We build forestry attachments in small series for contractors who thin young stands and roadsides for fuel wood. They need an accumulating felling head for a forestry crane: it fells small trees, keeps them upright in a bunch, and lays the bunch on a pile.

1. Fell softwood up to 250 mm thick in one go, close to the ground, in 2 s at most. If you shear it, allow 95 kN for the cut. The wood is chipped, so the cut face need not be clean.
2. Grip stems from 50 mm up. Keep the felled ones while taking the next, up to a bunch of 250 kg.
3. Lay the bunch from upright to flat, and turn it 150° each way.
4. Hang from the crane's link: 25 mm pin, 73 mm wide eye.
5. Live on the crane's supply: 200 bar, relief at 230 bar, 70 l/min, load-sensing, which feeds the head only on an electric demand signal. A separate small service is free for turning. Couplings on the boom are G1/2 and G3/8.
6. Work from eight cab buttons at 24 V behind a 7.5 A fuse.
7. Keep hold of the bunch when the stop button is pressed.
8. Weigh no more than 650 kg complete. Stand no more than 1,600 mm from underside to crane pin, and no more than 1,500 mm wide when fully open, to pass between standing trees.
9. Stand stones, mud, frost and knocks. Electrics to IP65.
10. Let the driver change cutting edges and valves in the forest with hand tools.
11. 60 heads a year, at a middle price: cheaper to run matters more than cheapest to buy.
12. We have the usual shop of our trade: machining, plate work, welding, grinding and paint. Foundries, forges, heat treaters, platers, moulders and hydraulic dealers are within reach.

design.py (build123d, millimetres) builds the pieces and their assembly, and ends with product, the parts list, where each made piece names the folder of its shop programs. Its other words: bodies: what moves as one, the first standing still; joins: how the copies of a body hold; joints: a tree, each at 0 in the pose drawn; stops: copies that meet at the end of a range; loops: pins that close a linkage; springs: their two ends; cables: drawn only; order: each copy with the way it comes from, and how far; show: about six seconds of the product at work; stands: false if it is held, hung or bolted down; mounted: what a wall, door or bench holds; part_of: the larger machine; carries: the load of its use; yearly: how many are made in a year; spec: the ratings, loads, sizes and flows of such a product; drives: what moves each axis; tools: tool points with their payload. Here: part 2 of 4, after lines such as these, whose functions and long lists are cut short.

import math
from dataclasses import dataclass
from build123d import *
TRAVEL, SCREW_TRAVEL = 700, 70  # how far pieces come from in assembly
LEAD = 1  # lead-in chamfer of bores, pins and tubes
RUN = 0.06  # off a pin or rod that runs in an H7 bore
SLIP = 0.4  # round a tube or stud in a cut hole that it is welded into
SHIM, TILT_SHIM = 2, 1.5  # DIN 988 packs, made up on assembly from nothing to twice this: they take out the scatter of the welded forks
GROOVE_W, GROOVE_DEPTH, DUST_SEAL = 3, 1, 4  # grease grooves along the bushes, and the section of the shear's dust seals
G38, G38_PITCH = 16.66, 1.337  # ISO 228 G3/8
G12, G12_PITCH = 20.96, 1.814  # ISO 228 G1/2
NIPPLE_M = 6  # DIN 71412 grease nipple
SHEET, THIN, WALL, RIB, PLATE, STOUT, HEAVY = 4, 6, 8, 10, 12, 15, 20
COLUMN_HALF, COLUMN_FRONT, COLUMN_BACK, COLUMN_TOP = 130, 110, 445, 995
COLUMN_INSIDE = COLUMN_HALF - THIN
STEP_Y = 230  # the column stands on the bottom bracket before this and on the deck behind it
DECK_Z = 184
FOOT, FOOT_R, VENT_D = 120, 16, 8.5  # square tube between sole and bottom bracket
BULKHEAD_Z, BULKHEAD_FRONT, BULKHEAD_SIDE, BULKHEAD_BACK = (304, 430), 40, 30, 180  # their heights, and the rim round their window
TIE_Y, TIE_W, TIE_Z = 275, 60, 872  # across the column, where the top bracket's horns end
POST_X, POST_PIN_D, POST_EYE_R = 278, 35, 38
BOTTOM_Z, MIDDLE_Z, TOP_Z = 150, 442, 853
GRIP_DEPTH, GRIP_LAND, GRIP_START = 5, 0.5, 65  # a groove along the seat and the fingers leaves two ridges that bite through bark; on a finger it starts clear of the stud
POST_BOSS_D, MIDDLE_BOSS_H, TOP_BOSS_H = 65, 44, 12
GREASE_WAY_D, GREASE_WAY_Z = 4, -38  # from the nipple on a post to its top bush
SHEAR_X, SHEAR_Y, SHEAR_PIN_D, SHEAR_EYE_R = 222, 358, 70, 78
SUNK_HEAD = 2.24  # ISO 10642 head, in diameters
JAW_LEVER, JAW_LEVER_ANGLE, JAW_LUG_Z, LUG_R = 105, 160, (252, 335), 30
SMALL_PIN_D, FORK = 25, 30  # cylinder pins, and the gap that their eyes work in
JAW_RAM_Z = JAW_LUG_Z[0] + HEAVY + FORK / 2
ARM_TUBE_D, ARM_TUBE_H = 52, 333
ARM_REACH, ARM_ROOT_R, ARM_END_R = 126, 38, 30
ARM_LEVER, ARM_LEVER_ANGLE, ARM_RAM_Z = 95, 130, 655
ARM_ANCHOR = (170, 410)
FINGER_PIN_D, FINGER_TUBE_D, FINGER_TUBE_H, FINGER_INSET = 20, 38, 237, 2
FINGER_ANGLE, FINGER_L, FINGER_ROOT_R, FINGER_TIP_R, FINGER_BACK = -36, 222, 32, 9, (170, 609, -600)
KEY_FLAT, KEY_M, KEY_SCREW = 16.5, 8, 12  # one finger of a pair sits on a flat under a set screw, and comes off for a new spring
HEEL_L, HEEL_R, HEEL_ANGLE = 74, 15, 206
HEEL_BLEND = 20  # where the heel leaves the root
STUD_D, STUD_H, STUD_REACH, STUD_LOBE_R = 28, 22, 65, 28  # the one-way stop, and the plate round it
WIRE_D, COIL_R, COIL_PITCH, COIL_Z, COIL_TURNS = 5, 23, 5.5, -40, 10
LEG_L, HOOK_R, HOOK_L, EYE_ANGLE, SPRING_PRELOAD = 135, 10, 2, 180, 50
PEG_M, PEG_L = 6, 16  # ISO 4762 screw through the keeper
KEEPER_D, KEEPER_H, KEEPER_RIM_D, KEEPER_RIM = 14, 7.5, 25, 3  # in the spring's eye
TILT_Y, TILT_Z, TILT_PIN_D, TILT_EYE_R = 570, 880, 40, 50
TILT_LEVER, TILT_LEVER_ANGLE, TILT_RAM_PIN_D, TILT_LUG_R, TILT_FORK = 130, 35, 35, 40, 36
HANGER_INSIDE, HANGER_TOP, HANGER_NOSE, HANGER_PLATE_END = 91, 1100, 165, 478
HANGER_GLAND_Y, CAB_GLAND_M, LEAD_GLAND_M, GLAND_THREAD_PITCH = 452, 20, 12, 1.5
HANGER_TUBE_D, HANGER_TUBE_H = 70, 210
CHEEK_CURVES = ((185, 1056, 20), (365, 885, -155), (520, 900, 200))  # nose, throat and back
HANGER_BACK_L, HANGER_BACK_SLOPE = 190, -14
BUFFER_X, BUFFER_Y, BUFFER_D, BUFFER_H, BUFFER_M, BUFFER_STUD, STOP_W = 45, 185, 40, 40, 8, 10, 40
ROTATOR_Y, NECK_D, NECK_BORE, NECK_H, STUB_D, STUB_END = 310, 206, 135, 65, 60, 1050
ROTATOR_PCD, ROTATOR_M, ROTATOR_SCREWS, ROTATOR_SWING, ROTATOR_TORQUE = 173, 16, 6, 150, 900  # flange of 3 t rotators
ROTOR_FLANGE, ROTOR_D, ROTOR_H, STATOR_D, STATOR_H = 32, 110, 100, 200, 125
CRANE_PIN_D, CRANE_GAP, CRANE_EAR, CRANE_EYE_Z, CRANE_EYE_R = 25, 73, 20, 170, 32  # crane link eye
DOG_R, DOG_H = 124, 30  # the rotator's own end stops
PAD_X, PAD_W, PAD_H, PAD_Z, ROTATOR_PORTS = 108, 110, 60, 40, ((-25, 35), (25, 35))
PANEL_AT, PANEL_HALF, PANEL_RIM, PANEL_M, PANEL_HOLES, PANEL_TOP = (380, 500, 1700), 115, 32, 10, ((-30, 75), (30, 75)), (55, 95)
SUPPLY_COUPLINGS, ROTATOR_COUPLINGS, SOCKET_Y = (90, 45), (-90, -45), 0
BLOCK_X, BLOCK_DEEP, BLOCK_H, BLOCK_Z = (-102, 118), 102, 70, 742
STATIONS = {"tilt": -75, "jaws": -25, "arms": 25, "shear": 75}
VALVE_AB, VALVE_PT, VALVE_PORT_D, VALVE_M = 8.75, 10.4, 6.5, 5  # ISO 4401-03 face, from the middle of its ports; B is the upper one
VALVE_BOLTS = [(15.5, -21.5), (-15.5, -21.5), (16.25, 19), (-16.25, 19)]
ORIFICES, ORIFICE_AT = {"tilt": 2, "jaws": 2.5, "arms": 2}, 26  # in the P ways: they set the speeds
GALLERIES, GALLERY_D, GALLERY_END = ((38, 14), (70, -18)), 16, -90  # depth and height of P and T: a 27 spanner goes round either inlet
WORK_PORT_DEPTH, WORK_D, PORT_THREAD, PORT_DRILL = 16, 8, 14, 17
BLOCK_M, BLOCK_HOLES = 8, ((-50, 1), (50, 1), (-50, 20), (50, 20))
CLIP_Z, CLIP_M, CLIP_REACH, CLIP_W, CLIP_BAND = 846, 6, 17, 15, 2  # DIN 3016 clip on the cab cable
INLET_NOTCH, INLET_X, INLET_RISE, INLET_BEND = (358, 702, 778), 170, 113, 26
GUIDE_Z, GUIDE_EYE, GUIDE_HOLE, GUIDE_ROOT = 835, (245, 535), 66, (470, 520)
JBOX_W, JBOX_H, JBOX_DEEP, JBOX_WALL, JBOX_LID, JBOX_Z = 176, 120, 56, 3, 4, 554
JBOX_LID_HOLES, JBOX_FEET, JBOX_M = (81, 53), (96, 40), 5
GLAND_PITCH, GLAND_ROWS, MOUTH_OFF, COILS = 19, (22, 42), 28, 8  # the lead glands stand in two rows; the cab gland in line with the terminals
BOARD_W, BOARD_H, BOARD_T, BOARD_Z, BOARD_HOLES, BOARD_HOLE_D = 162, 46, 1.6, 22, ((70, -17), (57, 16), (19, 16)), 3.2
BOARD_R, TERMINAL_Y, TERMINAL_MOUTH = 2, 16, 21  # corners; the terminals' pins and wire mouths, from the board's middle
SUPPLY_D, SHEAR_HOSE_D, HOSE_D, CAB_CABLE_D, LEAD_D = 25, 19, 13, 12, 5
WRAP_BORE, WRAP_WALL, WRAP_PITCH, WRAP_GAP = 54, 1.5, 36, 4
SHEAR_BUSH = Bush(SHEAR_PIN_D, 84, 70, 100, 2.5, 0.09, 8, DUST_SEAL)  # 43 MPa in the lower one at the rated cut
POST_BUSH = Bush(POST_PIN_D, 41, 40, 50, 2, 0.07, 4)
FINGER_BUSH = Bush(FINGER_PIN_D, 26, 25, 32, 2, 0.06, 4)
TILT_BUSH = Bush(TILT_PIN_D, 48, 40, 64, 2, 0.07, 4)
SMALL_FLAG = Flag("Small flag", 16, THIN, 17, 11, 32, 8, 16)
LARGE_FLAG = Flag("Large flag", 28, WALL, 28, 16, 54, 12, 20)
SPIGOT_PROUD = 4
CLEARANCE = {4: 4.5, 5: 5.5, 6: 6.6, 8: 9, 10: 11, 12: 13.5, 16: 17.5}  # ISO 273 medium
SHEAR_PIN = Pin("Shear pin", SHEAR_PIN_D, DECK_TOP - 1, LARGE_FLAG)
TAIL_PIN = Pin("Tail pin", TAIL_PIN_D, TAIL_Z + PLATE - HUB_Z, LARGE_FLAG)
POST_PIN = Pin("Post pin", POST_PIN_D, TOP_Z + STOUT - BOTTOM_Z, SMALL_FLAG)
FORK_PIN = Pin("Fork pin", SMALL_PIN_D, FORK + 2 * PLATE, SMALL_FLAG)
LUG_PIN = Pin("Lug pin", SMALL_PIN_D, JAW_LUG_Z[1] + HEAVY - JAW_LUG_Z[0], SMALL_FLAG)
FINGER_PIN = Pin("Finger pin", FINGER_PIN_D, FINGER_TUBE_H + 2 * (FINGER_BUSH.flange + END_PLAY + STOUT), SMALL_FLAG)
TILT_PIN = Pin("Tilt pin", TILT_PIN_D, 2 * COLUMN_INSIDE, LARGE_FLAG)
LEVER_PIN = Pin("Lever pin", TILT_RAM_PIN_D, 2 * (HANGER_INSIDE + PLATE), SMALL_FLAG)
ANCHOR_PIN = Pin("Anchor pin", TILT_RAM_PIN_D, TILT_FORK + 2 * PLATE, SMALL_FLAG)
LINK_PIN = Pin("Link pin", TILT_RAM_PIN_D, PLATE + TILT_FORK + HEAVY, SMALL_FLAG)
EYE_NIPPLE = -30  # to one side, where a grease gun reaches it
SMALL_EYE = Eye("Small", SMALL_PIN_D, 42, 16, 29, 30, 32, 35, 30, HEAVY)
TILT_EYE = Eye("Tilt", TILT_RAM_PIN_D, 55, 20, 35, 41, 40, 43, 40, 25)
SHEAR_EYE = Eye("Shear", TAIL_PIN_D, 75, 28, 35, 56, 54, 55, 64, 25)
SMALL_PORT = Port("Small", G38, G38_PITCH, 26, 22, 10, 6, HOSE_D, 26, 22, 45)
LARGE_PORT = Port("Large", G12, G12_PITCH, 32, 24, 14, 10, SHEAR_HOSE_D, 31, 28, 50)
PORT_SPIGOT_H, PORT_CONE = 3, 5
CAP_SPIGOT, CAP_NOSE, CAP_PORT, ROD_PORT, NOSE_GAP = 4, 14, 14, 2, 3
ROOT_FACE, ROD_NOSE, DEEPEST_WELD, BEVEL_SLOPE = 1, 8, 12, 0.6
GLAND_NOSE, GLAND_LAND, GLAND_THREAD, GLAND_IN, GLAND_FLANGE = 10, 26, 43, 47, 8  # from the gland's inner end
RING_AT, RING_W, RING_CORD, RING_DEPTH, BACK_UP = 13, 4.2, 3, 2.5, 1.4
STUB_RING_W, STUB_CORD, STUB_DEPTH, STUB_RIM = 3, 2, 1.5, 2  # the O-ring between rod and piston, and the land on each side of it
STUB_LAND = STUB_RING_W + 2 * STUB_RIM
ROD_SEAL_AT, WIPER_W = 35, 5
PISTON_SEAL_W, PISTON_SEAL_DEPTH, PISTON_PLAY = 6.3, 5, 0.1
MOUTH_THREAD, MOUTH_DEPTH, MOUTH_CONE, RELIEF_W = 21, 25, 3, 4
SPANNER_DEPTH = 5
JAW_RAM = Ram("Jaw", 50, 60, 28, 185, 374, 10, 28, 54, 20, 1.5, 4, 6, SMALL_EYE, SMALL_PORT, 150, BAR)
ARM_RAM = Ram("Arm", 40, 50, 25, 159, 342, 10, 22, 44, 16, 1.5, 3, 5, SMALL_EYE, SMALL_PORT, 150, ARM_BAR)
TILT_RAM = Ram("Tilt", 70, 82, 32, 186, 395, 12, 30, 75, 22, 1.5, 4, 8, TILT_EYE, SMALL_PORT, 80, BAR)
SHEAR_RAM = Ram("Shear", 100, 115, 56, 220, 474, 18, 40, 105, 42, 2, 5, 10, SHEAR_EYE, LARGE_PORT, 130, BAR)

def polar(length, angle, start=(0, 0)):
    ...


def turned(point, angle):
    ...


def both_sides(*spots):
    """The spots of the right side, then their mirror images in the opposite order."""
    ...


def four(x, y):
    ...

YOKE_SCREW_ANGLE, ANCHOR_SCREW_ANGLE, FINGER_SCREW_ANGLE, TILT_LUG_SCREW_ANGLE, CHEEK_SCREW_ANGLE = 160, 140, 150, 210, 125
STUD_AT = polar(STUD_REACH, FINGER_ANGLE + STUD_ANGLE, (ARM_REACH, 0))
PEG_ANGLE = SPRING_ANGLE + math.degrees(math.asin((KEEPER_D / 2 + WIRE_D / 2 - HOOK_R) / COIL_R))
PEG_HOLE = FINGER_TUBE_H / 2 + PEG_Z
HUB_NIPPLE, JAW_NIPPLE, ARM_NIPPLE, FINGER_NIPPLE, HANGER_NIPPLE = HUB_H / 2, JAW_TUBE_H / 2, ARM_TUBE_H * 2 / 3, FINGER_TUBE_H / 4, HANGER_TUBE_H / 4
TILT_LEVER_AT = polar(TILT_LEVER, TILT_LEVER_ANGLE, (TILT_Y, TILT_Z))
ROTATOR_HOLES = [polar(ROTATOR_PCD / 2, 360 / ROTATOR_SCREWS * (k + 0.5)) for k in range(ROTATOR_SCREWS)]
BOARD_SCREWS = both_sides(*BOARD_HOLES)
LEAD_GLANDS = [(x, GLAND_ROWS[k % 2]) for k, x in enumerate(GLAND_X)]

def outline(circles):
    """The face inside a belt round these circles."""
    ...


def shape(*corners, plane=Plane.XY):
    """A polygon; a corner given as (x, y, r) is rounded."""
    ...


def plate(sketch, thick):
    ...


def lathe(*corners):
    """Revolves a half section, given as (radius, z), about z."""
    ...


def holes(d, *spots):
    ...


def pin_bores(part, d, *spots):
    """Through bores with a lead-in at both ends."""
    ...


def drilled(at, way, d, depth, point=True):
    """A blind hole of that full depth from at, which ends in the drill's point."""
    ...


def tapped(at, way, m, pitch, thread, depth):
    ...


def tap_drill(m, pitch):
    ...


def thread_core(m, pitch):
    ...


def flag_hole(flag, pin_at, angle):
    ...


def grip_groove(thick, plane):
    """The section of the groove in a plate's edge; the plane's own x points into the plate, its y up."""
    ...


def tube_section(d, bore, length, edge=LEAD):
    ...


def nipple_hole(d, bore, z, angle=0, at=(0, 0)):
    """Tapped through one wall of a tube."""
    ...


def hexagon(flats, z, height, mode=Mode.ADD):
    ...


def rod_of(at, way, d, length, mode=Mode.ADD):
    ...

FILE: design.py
# Collecting arms

def make_arm_tube():
    with BuildPart() as tube:
        lathe(*tube_section(ARM_TUBE_D, POST_BUSH.outside, ARM_TUBE_H))
        nipple_hole(ARM_TUBE_D, POST_BUSH.outside, ARM_NIPPLE)
    return tube.part


def make_arm_plate():
    with BuildPart() as arm:
        plate(outline([(0, 0, ARM_ROOT_R), (*STUD_AT, STUD_LOBE_R), (ARM_REACH, 0, ARM_END_R)]), STOUT)
        holes(ARM_TUBE_D + SLIP, (0, 0))
        holes(STUD_D + SLIP, STUD_AT)
        pin_bores(arm, FINGER_PIN_D, (ARM_REACH, 0))
        flag_hole(SMALL_FLAG, (ARM_REACH, 0), FINGER_SCREW_ANGLE)
    return arm.part


def make_arm_lever():
    with BuildPart() as lever:
        plate(outline([(0, 0, ARM_ROOT_R), (ARM_LEVER, 0, LUG_R)]), PLATE)
        holes(ARM_TUBE_D + SLIP, (0, 0))
        pin_bores(lever, SMALL_PIN_D, (ARM_LEVER, 0))
        flag_hole(SMALL_FLAG, (ARM_LEVER, 0), 180)
    return lever.part


def make_stop_stud():
    with BuildPart() as stud:
        r, length = STUD_D / 2, STOUT + STUD_H
        lathe((0, 0), (r - LEAD, 0), (r, LEAD), (r, length - LEAD), (r - LEAD, length), (0, length))
    return stud.part


def finger_blank():
    with BuildSketch() as blank:
        add(outline([(0, 0, FINGER_ROOT_R), (FINGER_L, 0, FINGER_TIP_R), FINGER_BACK]))
        add(outline([(0, 0, HEEL_R), (*polar(HEEL_L, HEEL_ANGLE), HEEL_R)]))
        fillet(blank.vertices().sort_by_distance((*polar(FINGER_ROOT_R, HEEL_ANGLE), 0))[:2], HEEL_BLEND)
    plate(blank.sketch, HEAVY)
    slope = math.degrees(math.asin((FINGER_ROOT_R - FINGER_TIP_R) / FINGER_L))
    start, along = polar(GRIP_START, slope, polar(FINGER_ROOT_R, slope - 90)), (*polar(1, slope), 0)
    section = Plane((*start, 0), (*polar(1, slope + 90), 0), along)
    extrude(grip_groove(HEAVY, section), FINGER_L, dir=along, mode=Mode.SUBTRACT)


def make_finger():
    with BuildPart() as finger:
        finger_blank()
        holes(FINGER_TUBE_D + SLIP, (0, 0))
    return finger.part


def make_keyed_finger():
    with BuildPart() as finger:
        finger_blank()
        with BuildSketch():
            Circle((FINGER_TUBE_D + SLIP / 2) / 2)
            with Locations(polar(KEY_FLAT + SLIP / 4 + FINGER_TUBE_D / 2, PEG_ANGLE)):
                Rectangle(FINGER_TUBE_D, FINGER_TUBE_D, rotation=PEG_ANGLE, mode=Mode.SUBTRACT)
        extrude(amount=HEAVY, mode=Mode.SUBTRACT)
        drilled((*polar(FINGER_ROOT_R, PEG_ANGLE), HEAVY / 2), (*polar(-1, PEG_ANGLE), 0), KEY_M, FINGER_ROOT_R - KEY_FLAT, point=False)
    return finger.part


def make_finger_tube():
    with BuildPart() as tube:
        lathe(*tube_section(FINGER_TUBE_D, FINGER_BUSH.outside, FINGER_TUBE_H))
        nipple_hole(FINGER_TUBE_D, FINGER_BUSH.outside, FINGER_NIPPLE)
        nipple_hole(FINGER_TUBE_D, FINGER_BUSH.outside, PEG_HOLE)
        with Locations((KEY_FLAT, 0, 0)):
            Box(FINGER_TUBE_D, FINGER_TUBE_D, FINGER_INSET + HEAVY, align=(Align.MIN, Align.CENTER, Align.MIN), mode=Mode.SUBTRACT)
    return tube.part


def make_spring_keeper():
    """Stands in the spring's eye, and keeps the coil at its height on the tube."""
    with BuildPart() as keeper:
        bore, neck, rim, top = CLEARANCE[PEG_M] / 2, KEEPER_D / 2, KEEPER_RIM_D / 2, KEEPER_H + KEEPER_RIM
        lathe((bore, 0), (neck - LEAD / 2, 0), (neck, LEAD / 2), (neck, KEEPER_H), (rim, KEEPER_H), (rim, top - LEAD), (rim - LEAD, top), (bore, top))
    return keeper.part


def make_finger_spring():
    """Torsion spring: the long leg bears on the arm tube, the eye goes round the keeper. Folding winds it tighter."""
    with BuildPart() as spring:
        top = COIL_TURNS * COIL_PITCH
        with BuildLine() as wire:
            coil = Helix(COIL_PITCH, top, COIL_R, lefthand=True)
            ease = TangentArc(coil @ 0, coil @ 0 + Vector(0, 1, 0) - (coil % 0), tangent=-(coil % 0))
            Line(ease @ 1, ease @ 1 + (ease % 1) * (LEG_L - ease.length))
            chord = coil % 1 + Vector(0, 0, 1)
            bend = TangentArc(coil @ 1, coil @ 1 + chord * HOOK_R / -chord.Y, tangent=coil % 1)
            rise = Line(bend @ 1, (COIL_R, -HOOK_R, top + HOOK_R + HOOK_L))
            ThreePointArc(*[(COIL_R, *polar(HOOK_R, 180 - share * EYE_ANGLE, (0, (rise @ 1).Z))) for share in (0, 0.5, 1)])
        with BuildSketch(Plane(coil @ 0, z_dir=coil % 0)):
            Circle(WIRE_D / 2)
        sweep(path=wire.line)
    return spring.part


# Hanger

def make_cheek():
    with BuildPart() as cheek:
        nose, throat, back = CHEEK_CURVES
        plate(outline([(HANGER_NOSE, HANGER_TOP, 0), nose, throat, (TILT_Y, TILT_Z, TILT_EYE_R), (*TILT_LEVER_AT, TILT_LUG_R), back]), PLATE)
        holes(HANGER_TUBE_D + SLIP, (TILT_Y, TILT_Z))
        pin_bores(cheek, TILT_RAM_PIN_D, TILT_LEVER_AT)
        flag_hole(SMALL_FLAG, TILT_LEVER_AT, CHEEK_SCREW_ANGLE)
    return cheek.part


def make_hanger_tube():
    with BuildPart() as tube:
        lathe(*tube_section(HANGER_TUBE_D, TILT_BUSH.outside, HANGER_TUBE_H))
        nipple_hole(HANGER_TUBE_D, TILT_BUSH.outside, HANGER_NIPPLE)
    return tube.part


def make_tilt_lever():
    with BuildPart() as lever:
        plate(outline([(0, 0, TILT_EYE_R), (TILT_LEVER, 0, TILT_LUG_R)]), PLATE)
        holes(HANGER_TUBE_D + SLIP, (0, 0))
        pin_bores(lever, TILT_RAM_PIN_D, (TILT_LEVER, 0))
    return lever.part


def make_hanger_top():
    with BuildPart() as top:
        plate(shape(*both_sides((HANGER_INSIDE, HANGER_NOSE - ROTATOR_Y), (HANGER_INSIDE, HANGER_PLATE_END - ROTATOR_Y))), HEAVY)
        holes(STUB_D + 10, (0, 0))
        holes(CLEARANCE[ROTATOR_M], *ROTATOR_HOLES)
        holes(CAB_GLAND_M, (0, HANGER_GLAND_Y - ROTATOR_Y))
    return top.part


def make_hanger_back():
    with BuildPart() as back:
        plate(shape(*both_sides((HANGER_INSIDE, 0), (HANGER_INSIDE, HANGER_BACK_L))), WALL)
    return back.part


def make_stop_plate():
    with BuildPart() as stop:
        plate(shape(*both_sides((HANGER_INSIDE, -STOP_W / 2), (HANGER_INSIDE, STOP_W / 2))), PLATE)
    return stop.part


def make_neck():
    with BuildPart() as neck:
        lathe(*tube_section(NECK_D, NECK_BORE, NECK_H))
        holes(CLEARANCE[ROTATOR_M], *ROTATOR_HOLES)
    return neck.part


def make_coupling_plate():
    """On the boom: the crane's hoses and cable plug in on one side, and the head's hang from the other."""
    with BuildPart() as panel:
        plate(shape(*both_sides((PANEL_HALF, -PANEL_RIM, 15), (PANEL_HALF, PANEL_RIM, 15), (*PANEL_TOP, 10))), WALL)
        holes(CLEARANCE[PANEL_M], *PANEL_HOLES)
        holes(G12, *[(y, 0) for y in SUPPLY_COUPLINGS])
        holes(G38, *[(y, 0) for y in ROTATOR_COUPLINGS])
        holes(CAB_GLAND_M, (SOCKET_Y, 0))
    return panel.part


# Pins, flags and bushes

def pin_piece(pin):
    """Its own z points out of the lug, whose face is z = 0."""
    with BuildPart() as part:
        r, spigot, top = (pin.d - RUN) / 2, pin.flag.spigot / 2, pin.flag.thick + SPIGOT_PROUD
        lathe((0, -pin.length), (r - LEAD, -pin.length), (r, 2 * LEAD - pin.length), (r, -LEAD / 2), (r - LEAD / 2, 0), (spigot, 0),
              (spigot, top - LEAD), (spigot - LEAD, top), (0, top))
    return part.part


def make_shear_pin():
    return pin_piece(SHEAR_PIN)


def make_tail_pin():
    return pin_piece(TAIL_PIN)


def make_post_pin():
    with BuildPart() as pin:
        add(pin_piece(POST_PIN))
        top = POST_PIN.flag.thick + SPIGOT_PROUD
        tapped((0, 0, top), (0, 0, -1), NIPPLE_M, 1, top - 2, top - GREASE_WAY_Z + GREASE_WAY_D / 2)
        drilled((POST_PIN_D / 2, 0, GREASE_WAY_Z), (-1, 0, 0), GREASE_WAY_D, POST_PIN_D / 2, point=False)
    return pin.part


def make_fork_pin():
    return pin_piece(FORK_PIN)


def make_lug_pin():
    return pin_piece(LUG_PIN)


def make_finger_pin():
    return pin_piece(FINGER_PIN)


def make_tilt_pin():
    return pin_piece(TILT_PIN)


def make_lever_pin():
    return pin_piece(LEVER_PIN)


def make_anchor_pin():
    return pin_piece(ANCHOR_PIN)


def make_link_pin():
    return pin_piece(LINK_PIN)


def flag_piece(flag):
    with BuildPart() as part:
        plate(outline([(0, 0, flag.root_r), (flag.reach, 0, flag.end_r)]), flag.thick)
        holes(flag.spigot + SLIP, (0, 0))
        holes(CLEARANCE[flag.m], (flag.reach, 0))
    return part.part


def make_small_flag():
    return flag_piece(SMALL_FLAG)


def make_large_flag():
    return flag_piece(LARGE_FLAG)


def groove_star(bush):
    """The corners of the broach that cuts the grease grooves."""
    half, tip = GROOVE_W / 2, bush.bore / 2 + GROOVE_DEPTH
    root = half / math.tan(math.pi / bush.grooves)
    return [turned(corner, 360 * k / bush.grooves) for k in range(bush.grooves) for corner in ((root, -half), (tip, -half), (tip, half))]


def bush_piece(bush):
    """The flange, above z = 0, is the thrust washer."""
    with BuildPart() as part:
        inner, outer, edge, top = bush.turned_bore / 2, (bush.outside + bush.press) / 2, LEAD / 2, bush.flange
        recess = bush.bore / 2 + bush.seal
        mouth = [(recess, top), (recess, top - bush.seal), (inner, top - bush.seal)] if bush.seal else [(inner + edge, top), (inner, top - edge)]
        lathe((inner + edge, -bush.length), (outer - edge, -bush.length), (outer, 3 * edge - bush.length), (outer, 0), (bush.flange_d / 2, 0),
              (bush.flange_d / 2, top - edge), (bush.flange_d / 2 - edge, top), *mouth, (inner, edge - bush.length))
        extrude(shape(*groove_star(bush)), bush.length, both=True, mode=Mode.SUBTRACT)
    return part.part


def make_shear_bush():
    return bush_piece(SHEAR_BUSH)


def make_post_bush():
    return bush_piece(POST_BUSH)


def make_finger_bush():
    return bush_piece(FINGER_BUSH)


def make_tilt_bush():
    return bush_piece(TILT_BUSH)


# Cylinders

def eye_piece(eye):
    """Its own y points to the foot."""
    with BuildPart() as part:
        plate(outline([(0, 0, eye.r), (eye.foot_w / 2, eye.foot, 0), (-eye.foot_w / 2, eye.foot, 0)]), eye.thick)
        pin_bores(part, eye.bore, (0, 0))
        nipple_hole(2 * eye.r, eye.seat, eye.thick / 2, EYE_NIPPLE)
    return part.part


def make_small_eye():
    return eye_piece(SMALL_EYE)


def make_tilt_eye():
    return eye_piece(TILT_EYE)


def make_shear_eye():
    return eye_piece(SHEAR_EYE)


def port_piece(port):
    with BuildPart() as part:
        r, spigot = port.d / 2, (port.spigot - SLIP / 2) / 2
        lathe((0, -PORT_SPIGOT_H), (spigot, -PORT_SPIGOT_H), (spigot, 0), (r - PORT_CONE, 0), (r, PORT_CONE), (r, port.h - LEAD / 2), (r - LEAD / 2, port.h), (0, port.h))
        drilled((0, 0, port.h), (0, 0, -1), port.thread, PORT_THREAD - 2, point=False)
        drilled((0, 0, port.h), (0, 0, -1), tap_drill(port.thread, port.pitch), PORT_DRILL - 1, point=False)
        holes(port.way, (0, 0))
    return part.part


def make_small_port():
    return port_piece(SMALL_PORT)


def make_large_port():
    return port_piece(LARGE_PORT)


def cap_piece(ram):
    """z = 0 meets the barrel; the nose stops the piston and leaves a way for the oil."""
    with BuildPart() as part:
        r, spigot, nose = ram.outside / 2, (ram.bore - PISTON_PLAY) / 2, ram.bore / 2 - NOSE_GAP
        lathe((0, -ram.cap), (r - LEAD, -ram.cap), (r, LEAD - ram.cap), (r, -BEVEL_SLOPE * ram.cap_weld), (r - ram.cap_weld, 0), (spigot, 0), (spigot, CAP_SPIGOT - LEAD / 2),
              (spigot - LEAD / 2, CAP_SPIGOT), (nose, CAP_SPIGOT), (nose, CAP_NOSE - LEAD), (nose - LEAD, CAP_NOSE), (0, CAP_NOSE))
    return part.part


def make_jaw_cap():
    return cap_piece(JAW_RAM)


def make_arm_cap():
    return cap_piece(ARM_RAM)


def make_tilt_cap():
    return cap_piece(TILT_RAM)


def make_shear_cap():
    return cap_piece(SHEAR_RAM)


def barrel_piece(ram):
    with BuildPart() as part:
        inner, outer, thread, top = ram.bore / 2, ram.outside / 2, ram.gland_m / 2, ram.barrel
        lathe((inner + LEAD / 2, 0), (outer - ram.cap_weld, 0), (outer, BEVEL_SLOPE * ram.cap_weld), (outer, top - LEAD / 2), (outer - LEAD / 2, top), (thread, top),
              (thread, top - MOUTH_THREAD), (thread + 0.2, top - MOUTH_THREAD), (thread + 0.2, top - MOUTH_DEPTH), (thread_core(ram.gland_m, ram.pitch) / 2, top - MOUTH_DEPTH),
              (inner, top - MOUTH_DEPTH - MOUTH_CONE), (inner, LEAD / 2))
        for z in ram.ports:
            drilled((outer, 0, z), (-1, 0, 0), ram.port.spigot, outer - inner + 3, point=False)
    return part.part


def make_jaw_barrel():
    return barrel_piece(JAW_RAM)


def make_arm_barrel():
    return barrel_piece(ARM_RAM)


def make_tilt_barrel():
    return barrel_piece(TILT_RAM)


def make_shear_barrel():
    return barrel_piece(SHEAR_RAM)


def gland_piece(ram):
    with BuildPart() as part:
        bore, seal, nose = ram.rod / 2, ram.rod / 2 + ram.seal, ram.bore / 2 - NOSE_GAP
        land, ring, thread, r = (ram.bore - PISTON_PLAY) / 2, ram.bore / 2 - RING_DEPTH, ram.gland_m / 2, ram.outside / 2
        neck, top = thread - ram.relief / 2, GLAND_IN + GLAND_FLANGE
        lathe((bore + LEAD / 2, 0), (nose - LEAD / 2, 0), (nose, LEAD / 2), (nose, GLAND_NOSE), (land - LEAD / 2, GLAND_NOSE), (land, GLAND_NOSE + LEAD),
              (land, RING_AT), (ring, RING_AT), (ring, RING_AT + RING_W + BACK_UP), (land, RING_AT + RING_W + BACK_UP), (land, GLAND_LAND), (neck, GLAND_LAND),
              (thread, GLAND_LAND + ram.relief / 2), (thread, GLAND_THREAD), (neck, GLAND_THREAD), (neck, GLAND_IN), (r, GLAND_IN), (r, top - LEAD), (r - LEAD, top),
              (seal, top), (seal, top - WIPER_W), (bore, top - WIPER_W), (bore, ROD_SEAL_AT + ram.seal_w), (seal, ROD_SEAL_AT + ram.seal_w),
              (seal, ROD_SEAL_AT), (bore, ROD_SEAL_AT), (bore, LEAD / 2))
        for x in (ram.spanner_r, -ram.spanner_r):
            drilled((x, 0, top), (0, 0, -1), ram.spanner, SPANNER_DEPTH)
    return part.part


def make_jaw_gland():
    return gland_piece(JAW_RAM)


def make_arm_gland():
    return gland_piece(ARM_RAM)


def make_tilt_gland():
    return gland_piece(TILT_RAM)


def make_shear_gland():
    return gland_piece(SHEAR_RAM)


def piston_piece(ram):
    with BuildPart() as part:
        r, groove, low, top = (ram.bore - PISTON_PLAY) / 2, ram.bore / 2 - PISTON_SEAL_DEPTH, (ram.piston - PISTON_SEAL_W) / 2, ram.piston
        stub = ram.stub / 2
        lathe((ram.rod_m / 2, 0), (r - LEAD, 0), (r, LEAD), (r, low), (groove, low), (groove, low + PISTON_SEAL_W), (r, low + PISTON_SEAL_W),
              (r, top - LEAD), (r - LEAD, top), (stub + LEAD / 2, top), (stub, top - 1.5 * LEAD), (stub, top - STUB_LAND - LEAD), (ram.rod_m / 2, top - STUB_LAND - LEAD))
        for x in (ram.piston_spanner_r, -ram.piston_spanner_r):
            drilled((x, 0, 0), (0, 0, 1), ram.spanner, ram.spanner)
    return part.part


def make_jaw_piston():
    return piston_piece(JAW_RAM)


def make_arm_piston():
    return piston_piece(ARM_RAM)


def make_tilt_piston():
    return piston_piece(TILT_RAM)


def make_shear_piston():
    return piston_piece(SHEAR_RAM)


def rod_piece(ram):
    """z = 0 is the threaded end, 1 inside the piston, which is drawn tight with locking compound; an O-ring on the land seals it."""
    with BuildPart() as part:
        r, thread, shoulder, top = (ram.rod - RUN) / 2, ram.rod_m / 2, ram.piston - 1, ram.rod_length
        neck, land, groove, start = thread - ram.relief / 2, (ram.stub - RUN) / 2, ram.stub / 2 - STUB_DEPTH, shoulder - STUB_LAND
        lathe((0, 0), (neck, 0), (thread, ram.relief / 2), (thread, ram.thread_end), (neck, ram.thread_end), (neck, start), (land, start),
              (land, start + STUB_RIM), (groove, start + STUB_RIM), (groove, shoulder - STUB_RIM), (land, shoulder - STUB_RIM), (land, shoulder), (r - LEAD, shoulder),
              (r, shoulder + 3 * LEAD), (r, top - BEVEL_SLOPE * ram.eye_weld), (r - ram.eye_weld, top), (0, top))
    return part.part


def make_jaw_rod():
    return rod_piece(JAW_RAM)


def make_arm_rod():
    return rod_piece(ARM_RAM)


def make_tilt_rod():
    return rod_piece(TILT_RAM)


def make_shear_rod():
    return rod_piece(SHEAR_RAM)


# Valve block

def block_drillings():
    """(mouth, direction, drill, depth, thread, pitch, thread's depth) of every hole. The block's own y is the depth behind the valve face."""
    found = []
    for depth, z in GALLERIES:
        found.append(((BLOCK_X[1], depth, z), (-1, 0, 0), GALLERY_D, BLOCK_X[1] - GALLERY_END, None, None, None))
        found.append(((BLOCK_X[1], depth, z), (-1, 0, 0), tap_drill(G12, G12_PITCH), PORT_DRILL, G12, G12_PITCH, PORT_THREAD))
    for name, x in STATIONS.items():
        port = LARGE_PORT if name == "shear" else SMALL_PORT
        for way, (depth, z) in zip((1, -1), GALLERIES):
            port_at, slant, through = (x + way * VALVE_PT, 0, 0), tuple(Vector(0, depth, z).normalized()), round(math.hypot(depth, z))
            metered = way > 0 and name in ORIFICES
            found.append((port_at, slant, VALVE_PORT_D, ORIFICE_AT if metered else through, None, None, None))
            if metered:
                found.append((tuple(Vector(port_at) + Vector(slant) * ORIFICE_AT), slant, ORIFICES[name], through - ORIFICE_AT, None, None, None))
            found.append(((x, 0, way * VALVE_AB), (0, 1, 0), VALVE_PORT_D, WORK_PORT_DEPTH, None, None, None))
            mouth = (x, WORK_PORT_DEPTH, way * BLOCK_H / 2)
            found.append((mouth, (0, 0, -way), WORK_D, BLOCK_H / 2 - VALVE_AB, None, None, None))
            found.append((mouth, (0, 0, -way), tap_drill(port.thread, port.pitch), PORT_DRILL, port.thread, port.pitch, PORT_THREAD))
        found += [((x + dx, 0, z), (0, 1, 0), 4.2, 14, VALVE_M, 0.8, 11) for dx, z in VALVE_BOLTS]
    return found + [((x, BLOCK_DEEP, z), (0, -1, 0), 6.8, 17, BLOCK_M, 1.25, 13) for x, z in BLOCK_HOLES]


def make_valve_block():
    with BuildPart() as block:
        with Locations((BLOCK_X[0], 0, 0)):
            Box(BLOCK_X[1] - BLOCK_X[0], BLOCK_DEEP, BLOCK_H, align=(Align.MIN, Align.MIN, Align.CENTER))
        for mouth, way, d, depth, m, _, thread in block_drillings():
            drilled(mouth, way, d, depth, point=d < 12 or not m)
            if m:
                drilled(mouth, way, m, thread, point=False)
    return block.part


def make_terminal_board():
    with BuildPart() as board:
        with BuildSketch():
            RectangleRounded(BOARD_W, BOARD_H, BOARD_R)
        extrude(amount=BOARD_T)
        holes(BOARD_HOLE_D, *BOARD_SCREWS)
    return board.part


# Bought parts, modelled simply

HEX_HEADS = {6: (10, 4), 8: (13, 5.3), 10: (16, 6.4), 12: (18, 7.5)}
CAP_HEADS = {4: (7, 3), 5: (8.5, 4), 6: (10, 5), 16: (24, 14)}


def shank(m, length):
    return (0, -length), (m / 2 - 0.6, -length), (m / 2, 0.6 - length)


def hex_bolt(m, length):
    with BuildPart() as bolt:
        lathe(*shank(m, length), (m / 2, 0), (0, 0))
        hexagon(HEX_HEADS[m][0], 0, HEX_HEADS[m][1])
    return bolt.part


def cap_screw(m, length):
    with BuildPart() as screw:
        head, key = CAP_HEADS[m]
        lathe(*shank(m, length), (m / 2, 0), (head / 2, 0), (head / 2, m), (0, m))
        hexagon(key, 0.45 * m, m, Mode.SUBTRACT)
    return screw.part


def sunk_screw(m, length):
    with BuildPart() as screw:
        head = SUNK_HEAD * m / 2
        lathe(*shank(m, length), (m / 2, m / 2 - head), (head, 0), (0, 0))
        hexagon(8, -5, 5, Mode.SUBTRACT)
    return screw.part


def make_key_screw():
    with BuildPart() as screw:
        lathe(*shank(KEY_M, KEY_SCREW), (KEY_M / 2, 0), (0, 0))
        hexagon(4, -4, 4, Mode.SUBTRACT)
    return screw.part


def flat_ring(bore, outside, thick):
    with BuildPart() as ring:
        lathe((bore / 2, 0), (outside / 2, 0), (outside / 2, thick), (bore / 2, thick))
    return ring.part


SHIMS = {"Shear shim": (SHEAR_PIN_D, 90, SHIM), "Post shim": (POST_PIN_D, 45, SHIM), "Tilt shim": (TILT_PIN_D, 50, TILT_SHIM)}  # DIN 988
SHIM_PLAY = 0.3


def shim_piece(name):
    bore, outside, thick = SHIMS[name]
    return flat_ring(bore + SHIM_PLAY, outside, thick)


def make_dust_seal():
    """Its lip points out, and lets old grease past."""
    with BuildPart() as seal:
        lip, outer = SHEAR_PIN_D / 2 - 0.5, SHEAR_PIN_D / 2 + DUST_SEAL
        lathe((lip + 1.5, 0), (outer, 0), (outer, DUST_SEAL), (lip + 2.5, DUST_SEAL), (lip + 2.5, 2), (lip + 1, DUST_SEAL), (lip, DUST_SEAL), (lip, 3))
    return seal.part

def make_board_screw():
    with BuildPart() as screw:
        lathe(*shank(3, 6), (1.5, 0), (2.8, 0), (2.8, 1.1), (1.6, 2.4), (0, 2.4))
    return screw.part


def make_nipple():
    with BuildPart() as nipple:
        lathe(*shank(NIPPLE_M, 5), (3, 0), (3, 3), (2.2, 4), (2.2, 6), (3.2, 7), (3.2, 8.5), (2, 10), (0, 10))
        hexagon(7, 0, 3)
    return nipple.part


def bearing_piece(eye):
    with BuildPart() as bearing:
        bore, collar, seat, wide, narrow = eye.pin / 2, eye.inner_d / 2, eye.seat / 2, eye.inner_w / 2, eye.outer_w / 2
        lathe((bore, -wide), (collar, -wide), (collar, -narrow), (seat - 0.6, -narrow), (seat, 0.6 - narrow), (seat, narrow - 0.6), (seat - 0.6, narrow),
              (collar, narrow), (collar, wide), (bore, wide))
    return bearing.part


def ring_piece(ram):
    with BuildPart() as ring:
        Torus(ram.bore / 2 - RING_DEPTH + RING_CORD / 2, RING_CORD / 2)
    return ring.part


def back_up_piece(ram):
    return flat_ring(ram.bore - 2 * RING_DEPTH, ram.bore, BACK_UP)


def stub_ring_piece(ram):
    with BuildPart() as ring:
        Torus(ram.stub / 2 - STUB_DEPTH + STUB_CORD / 2, STUB_CORD / 2)
    return ring.part


def piston_seal_piece(ram):
    with BuildPart() as seal:
        inner, lip, half = ram.bore / 2 - PISTON_SEAL_DEPTH, ram.bore / 2 + 0.7, PISTON_SEAL_W / 2 - 0.6
        lathe((inner, -half), (lip - 2, -half), (lip, -1), (lip, 1), (lip - 2, half), (inner, half))
    return seal.part


def rod_seal_piece(ram):
    """A U-cup, open toward the oil at z = 0."""
    with BuildPart() as seal:
        lip, outer, high = ram.rod / 2 - 0.6, ram.rod / 2 + ram.seal, ram.seal_w - 0.7
        lathe((lip, 0), (lip + 1.3, 0), ((lip + outer) / 2, 2.5), (outer - 1.3, 0), (outer, 0), (outer, high), (lip + 0.8, high), (lip, 1.5))
    return seal.part


def wiper_piece(ram):
    with BuildPart() as wiper:
        lip, outer = ram.rod / 2 - 0.6, ram.rod / 2 + ram.seal
        lathe((lip + 1.2, 0), (outer, 0), (outer, WIPER_W), (lip + 2.2, WIPER_W), (lip + 1, WIPER_W + 2), (lip, WIPER_W + 2), (lip, WIPER_W + 1), (lip + 1.2, WIPER_W - 1))
    return wiper.part


BANJO_THREAD = 10


def banjo_piece(port, tails=1):
    """Hollow bolt, eyes and crimped tails along x."""
    with BuildPart() as banjo:
        top = tails * port.banjo_h
        lathe(*shank(port.thread, BANJO_THREAD), (port.thread / 2, 0), (port.banjo_d / 2 - 1, 0), (port.banjo_d / 2, 2), (port.banjo_d / 2, top - 2), (port.banjo_d / 2 - 1, top), (0, top))
        hexagon(port.banjo_d - 4, top, 7)
        for k in range(tails):
            z = (k + 0.5) * port.banjo_h
            rod_of((0, 0, z), (1, 0, 0), port.hose - 2, port.tail)
            rod_of((port.tail - 24, 0, z), (1, 0, 0), port.hose + 5, 24)
            rod_of((0, 0, z), (1, 0, 0), port.way - 1, port.tail, Mode.SUBTRACT)
        rod_of((0, 0, -BANJO_THREAD), (0, 0, 1), port.way + 1, BANJO_THREAD + top - 5, Mode.SUBTRACT)
    return banjo.part


HOLD_W, HOLD_L, HOLD_H, HOLD_PILOT, HOLD_ADJUSTER = 28, 70, 30, -32, (18, 22)


def make_holding_valve():
    """Sits on a cylinder's cap port by its hollow bolt. The line comes in along x, and the pilot hose's banjo screws into its top."""
    with BuildPart() as valve:
        add(banjo_piece(SMALL_PORT))
        with Locations((HOLD_W / 2, 0, 0)):
            Box(HOLD_L, HOLD_W, HOLD_H, align=(Align.MAX, Align.CENTER, Align.MIN))
        hexagon(SMALL_PORT.banjo_d - 4, HOLD_H, 7)
        rod_of((HOLD_W / 2 - HOLD_L, 0, HOLD_H / 2), (-1, 0, 0), *HOLD_ADJUSTER)
        drilled((HOLD_PILOT, 0, HOLD_H), (0, 0, -1), G38, PORT_THREAD - 2, point=False)
    return valve.part


INLET_REACH, INLET_FERRULE, INLET_FERRULE_D = INLET_X - BLOCK_X[1], 50, 29


def make_inlet_elbow():
    """Screws in along -z; its tube turns toward x and ends in the hose's ferrule."""
    with BuildPart() as elbow:
        with BuildLine(Plane.XZ) as path:
            FilletPolyline((0, 0), (0, INLET_REACH), (INLET_RISE, INLET_REACH), radius=INLET_BEND)
        with BuildSketch():
            Circle(9)
        sweep(path=path.line)
        lathe(*shank(G12, 12), (G12 / 2, 0), (0, 0))
        hexagon(27, 0, INLET_REACH - INLET_BEND)
        rod_of((INLET_RISE - INLET_FERRULE, 0, INLET_REACH), (1, 0, 0), INLET_FERRULE_D, INLET_FERRULE)
        with BuildSketch():
            Circle(6)
        sweep(path=path.line, mode=Mode.SUBTRACT)
        rod_of((0, 0, 0), (0, 0, -1), 12, 12, Mode.SUBTRACT)
    return elbow.part


COUPLING_L = 50


def coupling_piece(port):
    """A bulkhead quick coupling: the hose is crimped on at +z, the crane's line plugs in at -z."""
    with BuildPart() as coupling:
        r, tail = port.thread / 2, (SUPPLY_D if port is LARGE_PORT else HOSE_D) / 2 + 2.5
        lathe((0, -34), (r - 2.5, -34), (r - 2.5, -13), (r, -11), (r, 18), (tail, 18), (tail, COUPLING_L), (0, COUPLING_L))
        hexagon(port.banjo_d - 4, 0, 12)
        holes(port.way, (0, 0))
    return coupling.part


def make_rotator_union():
    with BuildPart() as union:
        lathe(*shank(G38, BANJO_THREAD), (G38 / 2, 0), (G38 / 2, 18), (9, 18), (9, COUPLING_L), (0, COUPLING_L))
        hexagon(22, 0, 12)
        holes(6, (0, 0))
    return union.part


def make_cab_socket():
    with BuildPart() as socket:
        lathe((0, -22), (8.5, -22), (8.5, -12), (10, -11), (10, 0), (14, 0), (14, 24), (9, 34), (7, COUPLING_L), (0, COUPLING_L))
    return socket.part


VALVE_W, VALVE_L, VALVE_H, VALVE_SEAT, COIL_D, COIL_AXIS, COIL_END, PLUG_AT = 46, 68, 50, 42, 44, 25, 92, 62
PLUG_SEAT, PLUG_H, PLUG_NOSE = 50, 28, 30
SANDWICH_H = 40
STACKS = {"tilt": ["Overcentre valve"], "jaws": ["Rod line valve"], "arms": ["Arm line valve", "Reducing valve"], "shear": ["Check valve", "Throttle valve"]}  # from the block outward


def sandwich_piece(length, *ends):
    """An ISO 4401-03 plate valve under a directional valve; ends are the (diameter, length) of its plugs or adjusters."""
    with BuildPart() as valve:
        Box(VALVE_W, length, SANDWICH_H, align=(Align.CENTER, Align.CENTER, Align.MIN))
        for way, (d, proud) in zip((1, -1), ends):
            rod_of((0, way * length / 2, SANDWICH_H / 2), (0, way, 0), d, proud)
        holes(CLEARANCE[VALVE_M], *VALVE_BOLTS)
        holes(VALVE_PORT_D, (VALVE_PT, 0), (-VALVE_PT, 0), (0, VALVE_AB), (0, -VALVE_AB))
    return valve.part


def make_valve():
    """Face at z = 0, spool along y, a coil at each end."""
    with BuildPart() as valve:
        Box(VALVE_W, VALVE_L, VALVE_H, align=(Align.CENTER, Align.CENTER, Align.MIN))
        for way in (1, -1):
            rod_of((0, way * VALVE_L / 2, COIL_AXIS), (0, way, 0), COIL_D, COIL_END - VALVE_L / 2)
            rod_of((0, way * COIL_END, COIL_AXIS), (0, way, 0), 28, 10)
            with Locations((0, way * PLUG_AT, PLUG_SEAT)):
                Box(28, 28, 12, align=(Align.CENTER, Align.CENTER, Align.MAX))
            drilled((0, way * PLUG_AT, PLUG_SEAT), (0, 0, -1), 3, 8, point=False)
        with Locations(*[(x, y, VALVE_H) for x, y in VALVE_BOLTS]):
            CounterBoreHole(CLEARANCE[VALVE_M] / 2, 4.7, VALVE_H - VALVE_SEAT)
    return valve.part


def make_coil_plug():
    """EN 175301-803 form A, with its captive screw; the lead leaves toward -y."""
    with BuildPart() as plug:
        Box(28, 28, PLUG_H, align=(Align.CENTER, Align.CENTER, Align.MIN))
        fillet(plug.edges().filter_by(Axis.Z), 3)
        rod_of((0, 0, PLUG_H - 10), (0, -1, 0), 16, PLUG_NOSE)
        rod_of((0, 0, -5), (0, 0, 1), 3, 5)
        rod_of((0, 0, PLUG_H), (0, 0, 1), 6, 2)
    return plug.part


def make_junction_box():
    """Its back is z = 0; the coil leads leave at +y, the cab cable at -y."""
    with BuildPart() as box:
        with BuildSketch():
            RectangleRounded(JBOX_W, JBOX_H, 6)
        extrude(amount=JBOX_DEEP)
        with BuildSketch():
            RectangleRounded(2 * JBOX_FEET[0] + 14, 2 * JBOX_FEET[1] + 14, 5)
        extrude(amount=JBOX_WALL)
        with BuildSketch(Plane.XY.offset(JBOX_WALL)):
            RectangleRounded(JBOX_W - 2 * JBOX_WALL, JBOX_H - 2 * JBOX_WALL, 3)
            with Locations(*four(*JBOX_LID_HOLES)):
                Circle(6, mode=Mode.SUBTRACT)
        extrude(amount=JBOX_DEEP, mode=Mode.SUBTRACT)
        for x, y in BOARD_SCREWS:
            rod_of((x, y, 1), (0, 0, 1), 7, BOARD_Z - 1)
            drilled((x, y, BOARD_Z), (0, 0, -1), 3, 6.5, point=False)
        for x, y in four(*JBOX_LID_HOLES):
            drilled((x, y, JBOX_DEEP), (0, 0, -1), 4, 12, point=False)
        holes(CLEARANCE[JBOX_M], *four(*JBOX_FEET))
        for x, z in LEAD_GLANDS:
            drilled((x, JBOX_H / 2, z), (0, -1, 0), LEAD_GLAND_M, JBOX_WALL + 1, point=False)
        drilled((0, -JBOX_H / 2, MOUTH_OFF), (0, 1, 0), CAB_GLAND_M, JBOX_WALL + 1, point=False)
    return box.part


def make_junction_lid():
    with BuildPart() as lid:
        with BuildSketch():
            RectangleRounded(JBOX_W, JBOX_H, 6)
        extrude(amount=JBOX_LID)
        holes(CLEARANCE[4], *four(*JBOX_LID_HOLES))
    return lid.part


GLAND_H = 22


def cable_gland(m, flats, cable):
    with BuildPart() as gland:
        r = flats / 2 + 0.9
        lathe((0, -8), (m / 2, -8), (m / 2, 5.5), (r, 5.5), (r, 16), (m / 2, GLAND_H), (0, GLAND_H))
        hexagon(flats, 0, 3.5)
        holes(cable + 0.2, (0, 0))
    return gland.part


def make_cable_clip():
    """The cable runs along y through x = 0."""
    with BuildPart() as clip:
        r = CAB_CABLE_D / 2 + CLIP_BAND
        rod_of((0, -CLIP_W / 2, r), (0, 1, 0), 2 * r, CLIP_W)
        plate(shape((0, -CLIP_W / 2), (CLIP_REACH + 8, -CLIP_W / 2, 5), (CLIP_REACH + 8, CLIP_W / 2, 5), (0, CLIP_W / 2)), CLIP_BAND)
        rod_of((0, -CLIP_W, r), (0, 1, 0), CAB_CABLE_D, 2 * CLIP_W, Mode.SUBTRACT)
        holes(CLEARANCE[CLIP_M], (CLIP_REACH, 0))
    return clip.part


def make_grommet():
    with BuildPart() as grommet:
        r, bore = GUIDE_HOLE / 2, GUIDE_HOLE / 2 - 5
        lathe((bore + 2, -4), (r + 5, -4), (r + 5, 0), (r, 0), (r, WALL), (r + 5, WALL), (r + 5, WALL + 4), (bore + 2, WALL + 4), (bore, WALL + 2), (bore, -2))
    return grommet.part


def make_buffer():
    with BuildPart() as buffer:
        lathe(*shank(BUFFER_M, BUFFER_STUD), (BUFFER_M / 2, 0), (BUFFER_D / 2, 0), (BUFFER_D / 2, 6), (BUFFER_D / 2 - 3, BUFFER_H, 6), (0, BUFFER_H))
    return buffer.part


ROTOR_COLLAR = 20  # rests on the rotator's thrust bearing
ROTOR_Z = HANGER_TOP + NECK_H
STATOR_Z = ROTOR_Z + ROTOR_FLANGE + 1


def dog(angle, inner, low, high):
    """A stop on the rotator's rim. The rotor's and the stator's leave it its swing."""
    half = (180 - ROTATOR_SWING) / 2
    section = Plane((0, 0, 0), (*polar(1, angle - half), 0), (*polar(1, angle - half - 90), 0))
    revolve(shape((inner, low), (DOG_R, low), (DOG_R, high), (inner, high), plane=section), Axis.Z, 2 * half)


def make_rotator_rotor():
    with BuildPart() as rotor:
        pilot, stub = NECK_BORE / 2 - 0.1, STUB_END - ROTOR_Z
        lathe((0, stub), (STUB_D / 2 - 3, stub), (STUB_D / 2, stub + 3), (STUB_D / 2, -8), (pilot - LEAD, -8), (pilot, -7), (pilot, 0), (NECK_D / 2, 0),
              (NECK_D / 2, ROTOR_FLANGE), (ROTOR_D / 2, ROTOR_FLANGE), (ROTOR_D / 2, ROTOR_FLANGE + ROTOR_H - ROTOR_COLLAR), (ROTOR_D / 2 + ROTOR_COLLAR, ROTOR_FLANGE + ROTOR_H - ROTOR_COLLAR),
              (ROTOR_D / 2 + ROTOR_COLLAR, ROTOR_FLANGE + ROTOR_H), (0, ROTOR_FLANGE + ROTOR_H))
        dog(0, NECK_D / 2 - 2, ROTOR_FLANGE - DOG_H, ROTOR_FLANGE)
        for x, y in ROTATOR_HOLES:
            drilled((x, y, 0), (0, 0, 1), ROTATOR_M, ROTOR_FLANGE - 3, point=False)
    return rotor.part


def make_rotator_stator():
    with BuildPart() as stator:
        r, bore = STATOR_D / 2, ROTOR_D / 2 + 0.05
        lathe((bore, 0), (r - 4, 0), (r, 4), (r, 48), (r - 6, 50), (r - 6, 74), (r, 76), (r, STATOR_H - 20), (r - 25, STATOR_H), (0, STATOR_H),
              (0, ROTOR_H - 0.5), (bore + ROTOR_COLLAR, ROTOR_H - 0.5), (bore + ROTOR_COLLAR, ROTOR_H - ROTOR_COLLAR - 1), (bore, ROTOR_H - ROTOR_COLLAR - 1))
        with Locations((PAD_X, 0, PAD_Z)):
            Box(40, PAD_W, PAD_H, align=(Align.MAX, Align.CENTER, Align.CENTER))
        for y in (CRANE_GAP / 2, -CRANE_GAP / 2 - CRANE_EAR):
            ear = outline([(-45, STATOR_H - 5, 0), (45, STATOR_H - 5, 0), (0, CRANE_EYE_Z, CRANE_EYE_R)])
            extrude(Plane.XZ.offset(-y) * ear, CRANE_EAR, dir=(0, 1, 0))
        rod_of((0, -STATOR_D / 2, CRANE_EYE_Z), (0, 1, 0), CRANE_PIN_D, STATOR_D, Mode.SUBTRACT)
        dog(180, NECK_D / 2 + 1, -DOG_H, 0)
        dog(180, r - 10, 0, DOG_H)
        for y, z in ROTATOR_PORTS:
            drilled((PAD_X, y, z), (-1, 0, 0), G38, 16, point=False)
    return stator.part


def bends(corners, radius):
    """(point, direction) at both ends of a run through these corners, and at the start, middle and end of each bend."""
    points = [Vector(*corner[:3]) for corner in corners]
    found = [(points[0], (points[1] - points[0]).normalized())]
    for before, corner, after, (_, _, _, *own) in zip(points, points[1:], points[2:], corners[1:]):
        comes, leaves, r = (corner - before).normalized(), (after - corner).normalized(), own[0] if own else radius
        half = math.radians(comes.get_angle(leaves)) / 2
        leg, inward = r * math.tan(half), (leaves - comes).normalized()
        found += [(corner - comes * leg, comes), (corner + inward * r * (1 / math.cos(half) - 1), (comes + leaves).normalized()), (corner + leaves * leg, leaves)]
    return [*found, (points[-1], (points[-1] - points[-2]).normalized())]


def carried(side, spots):
    """A direction square to a run, carried along it without twist."""
    for (_, before), (_, after) in zip([spots[0], *spots], spots):
        if before.get_angle(after) > 1e-3:
            side = side.rotate(Axis((0, 0, 0), before.cross(after)), before.get_angle(after))
        yield side


def wrap_piece(corners, radius):
    """Spiral guard on the supply hoses."""
    spots = [point - Vector(*corners[0]) for point, _ in bends(corners, radius)]
    with BuildLine() as path:
        for k in range(0, len(spots), 3):
            Line(spots[k], spots[k + 1])
            if k + 3 < len(spots):
                ThreePointArc(*spots[k + 1:k + 4])
    run, per_turn = path.wire(), 12
    steps, width = round(run.length / WRAP_PITCH * per_turn), round(per_turn * (1 - WRAP_GAP / WRAP_PITCH))
    spots = [(run @ (k / steps), run % (k / steps)) for k in range(steps + 1)]
    frames = [Plane(point, side, way) for (point, way), side in zip(spots, carried(Vector(0, 1, 0), spots))]
    rims = [Edge.make_spline([frames[k + ahead].from_local_coords(polar(r, 360 / per_turn * k)) for k in range(steps + 1 - width)], parameters=range(steps + 1 - width))
            for r, ahead in ((WRAP_BORE / 2, 0), (WRAP_BORE / 2 + WRAP_WALL, 0), (WRAP_BORE / 2 + WRAP_WALL, width), (WRAP_BORE / 2, width))]
    sides = [Face.make_surface_from_curves(rims[k - 1], rims[k]) for k in range(4)]
    ends = [Face.make_surface_from_curves(*(Edge.make_line(rims[a] @ end, rims[b] @ end) for a, b in ((0, 1), (3, 2)))) for end in (0, 1)]
    with BuildPart() as wrap:
        add(Solid(Shell([*sides, *ends])))
    return wrap.part


# The supply hoses: up from the inlets, over, down in a service loop, up through the guide, and in a free bow to the boom
VALVE_FACE_Y = COLUMN_BACK - BLOCK_DEEP
INLET_Y = VALVE_FACE_Y + (GALLERIES[0][0] + GALLERIES[1][0]) / 2
INLET_TOP = BLOCK_Z + GALLERIES[0][1] + INLET_RISE
LOOP_R, ARCH_R, CRANE_R = 90, 82, 200
LOOP = [(INLET_X, INLET_Y, INLET_TOP + 2), (INLET_X, INLET_Y, 955, ARCH_R), (323, 354, 955, ARCH_R), (398, 425, 365), (*GUIDE_EYE, 365), (*GUIDE_EYE, GUIDE_Z + 45)]
CRANE_RUN = [(520, 550, 1020), (625, 550, 1014), (950, 550, 1285), (900, 550, 1530)]

# Putting it together

X, Y, Z = Vector(1, 0, 0), Vector(0, 1, 0), Vector(0, 0, 1)
SIDES = {"right": 1, "left": -1}
PLACES, BODIES, JOINS, JOINTS, LOOPS, DRIVES, STOPS, SPRINGS, CABLES = {}, {"crane": []}, [], [], [], [], [], [], []


def seat(at, x=X, z=Z):
    return Plane(at, x, z).location


def level(x, y, z, angle=0):
    return Location((x, y, z), (0, 0, angle))


def heading(angle):
    return Vector(*polar(1, angle), 0)


def upright(start, angle, z=0):
    """A plate on edge: its own x runs at that angle, its y up, its thickness to the right."""
    return seat((*start, z), heading(angle), heading(angle - 90))


def crosswise(x):
    """A plate drawn in (y, z)."""
    return seat((x, 0, 0), Y, X)


def other_side(place, flat=None):
    """The mirror image of a place: a plate of that thickness is turned over, any other piece turned round."""
    plane, image = Plane(place), lambda v: Vector(-v.X, v.Y, v.Z)
    if flat is None:
        return seat(image(plane.origin), image(plane.x_dir), image(plane.z_dir))
    return seat(image(plane.origin + plane.z_dir * flat), image(plane.x_dir), -image(plane.z_dir))


def xyz(vector):
    return [round(v, 4) for v in vector]


class Unit:
    """Pieces that go together in order. They are drawn for the right side; side = -1 mirrors them."""

    def __init__(self, name, body, at=Location(), side=1):
        self.name, self.body, self.at, self.side, self.steps = name, body, at, side, []

    def point(self, *at):
        x, y, z = (self.at * Pos(*at)).position
        return Vector(self.side * x, y, z)

    def way(self, vector):
        return self.point(*vector) - self.point(0, 0, 0)

    def place(self, piece, place, flat=None, body=None, **joins):
        place = self.at * place if self.side > 0 else other_side(self.at * place, flat)
        PLACES.setdefault(piece, []).append(place)
        name = f"{piece}-{len(PLACES[piece])}"
        BODIES.setdefault(body or self.body, []).append(name)
        JOINS.extend([name, other, how] for how, others in joins.items() for other in others)
        return name

    def step(self, names, way, travel=TRAVEL):
        if isinstance(way, str):
            self.steps.append({"put": names, "in_place": way})
        elif isinstance(way, list):
            self.steps.append({"put": names, "path": [xyz(self.way(move)) for move in way]})
        else:
            self.steps.append({"put": names, "from": xyz(self.way(way)), "travel": travel} if self.steps else {"put": names})

    def put(self, piece, place=Location(), way=Z, travel=TRAVEL, **more):
        name = self.place(piece, place, **more)
        self.step([name], way, travel)
        return name

    def screws(self, piece, places, travel=SCREW_TRAVEL, body=None):
        names = [self.place(piece, place, body=body) for place in places]
        self.step(names, Plane(places[0]).z_dir, travel)
        return names

    def add(self, unit, way=Z, travel=TRAVEL):
        first = not self.steps
        self.steps.append({"group": unit.name, "steps": unit.steps})
        self.step([f"@{unit.name}"], way, travel)
        if first:
            self.steps[-1] = {"put": [f"@{unit.name}"]}

    def pin(self, pin, place, body, way=None):
        """A pin with its welded flag, and the screw that keeps it."""
        keeper = Unit(f"{pin.name.lower()} {len(PLACES.get(pin.name, [])) + 1}", body, self.at * place, self.side)
        name = keeper.put(pin.name)
        keeper.put(pin.flag.name, travel=SCREW_TRAVEL, weld=[name])
        self.add(keeper, way or Plane(place).z_dir, pin.length + 20)
        self.screws(f"{pin.flag.name} screw", [place * Pos(pin.flag.reach, 0, pin.flag.thick)], body=body)

    def bushes(self, piece, tube, place, length, d, nipple_z):
        """A flanged bush in each end of a tube, and the nipple that greases them."""
        for end in (place * Pos(0, 0, length), place * Rot(180, 0, 0)):
            bush = self.put(piece, end, Plane(end).z_dir, 2 * SCREW_TRAVEL, press=[tube])
            if piece == "Shear bush":
                self.put("Dust seal", end * Pos(0, 0, SHEAR_BUSH.flange - DUST_SEAL), Plane(end).z_dir, SCREW_TRAVEL, press=[bush])
        self.screws("Grease nipple", [place * seat((d / 2, 0, nipple_z), Z, X)], 20)


def hinge(name, on, moves, at, axis, limits, **more):
    JOINTS.append({"name": name, "type": "hinge", "on": on, "moves": moves, "at": xyz(at), "axis": xyz(axis), "range": [round(limit, 2) for limit in limits], **more})


def joint(name):
    return next(known for known in JOINTS if known["name"] == name)


def build_frame():
    frame = Unit("frame", "frame")
    sole = frame.put("Sole")
    foot = frame.put("Foot", Pos(0, STEP_Y - FOOT / 2, HEAVY), weld=[sole])
    bottom = frame.put("Bottom bracket", Pos(0, 0, BOTTOM_Z), weld=[foot])
    spine = frame.put("Spine", crosswise(-PLATE / 2), Y, weld=[sole, foot])
    deck = frame.put("Deck", Pos(0, 0, DECK_Z), weld=[spine])
    right = frame.put("Column right", crosswise(COLUMN_HALF), weld=[bottom, deck])
    left = frame.put("Column left", crosswise(-COLUMN_HALF), weld=[bottom, deck, right])
    ears = [frame.put("Tilt ear", crosswise(x), Y, weld=[wall]) for x, wall in ((COLUMN_INSIDE - STOUT, right), (-COLUMN_INSIDE, left))]
    bulkheads = [frame.put("Bulkhead", Pos(0, 0, z), Y, weld=[right, left]) for z in BULKHEAD_Z]
    back = frame.put("Back plate", upright((0, COLUMN_BACK), 0), Y, weld=[right, left, deck, *bulkheads])
    edge = upright((0, COLUMN_BACK + PLATE), 0)
    flanges = [frame.put("Flange", place, Y, weld=[wall, ear]) for place, wall, ear in zip((edge, other_side(edge, PLATE)), (right, left), ears)]
    frame.put("Top tie", Pos(0, TIE_Y, TIE_Z), weld=[right, left])
    frame.put("Hood", weld=[right, left])
    for z, boss, boss_z, way in ((MIDDLE_Z, "Middle boss", MIDDLE_Z + STOUT, Z), (TOP_Z, "Top boss", TOP_Z - TOP_BOSS_H, -Z)):
        bracket = frame.put("Post bracket", Pos(0, 0, z), -Y, weld=[right, left])
        for side in SIDES.values():
            frame.put(boss, Pos(side * POST_X, 0, boss_z), -Y, weld=[bracket])
    for z in (-FORK / 2 - PLATE, FORK / 2):
        yoke = frame.put("Yoke", Pos(0, 0, JAW_RAM_Z + z), Y, weld=[right, left, back])
        place = Pos(*ARM_ANCHOR, ARM_RAM_Z + z)
        frame.put("Anchor lug", place, X, weld=[right, flanges[0]])
        frame.put("Anchor lug", other_side(place, PLATE), -X, weld=[left, flanges[1]])
    for x in (TILT_FORK / 2, -TILT_FORK / 2 - PLATE):
        frame.put("Tilt lug", crosswise(x), Y, weld=[back, yoke])
    frame.put("Hose guide", Pos(0, 0, GUIDE_Z), X, weld=[ears[0]])
    return frame


def force(ram, bar, pulls=False):
    return round(math.pi / 4 * (ram.bore ** 2 - pulls * ram.rod ** 2) * bar / 10, -2)
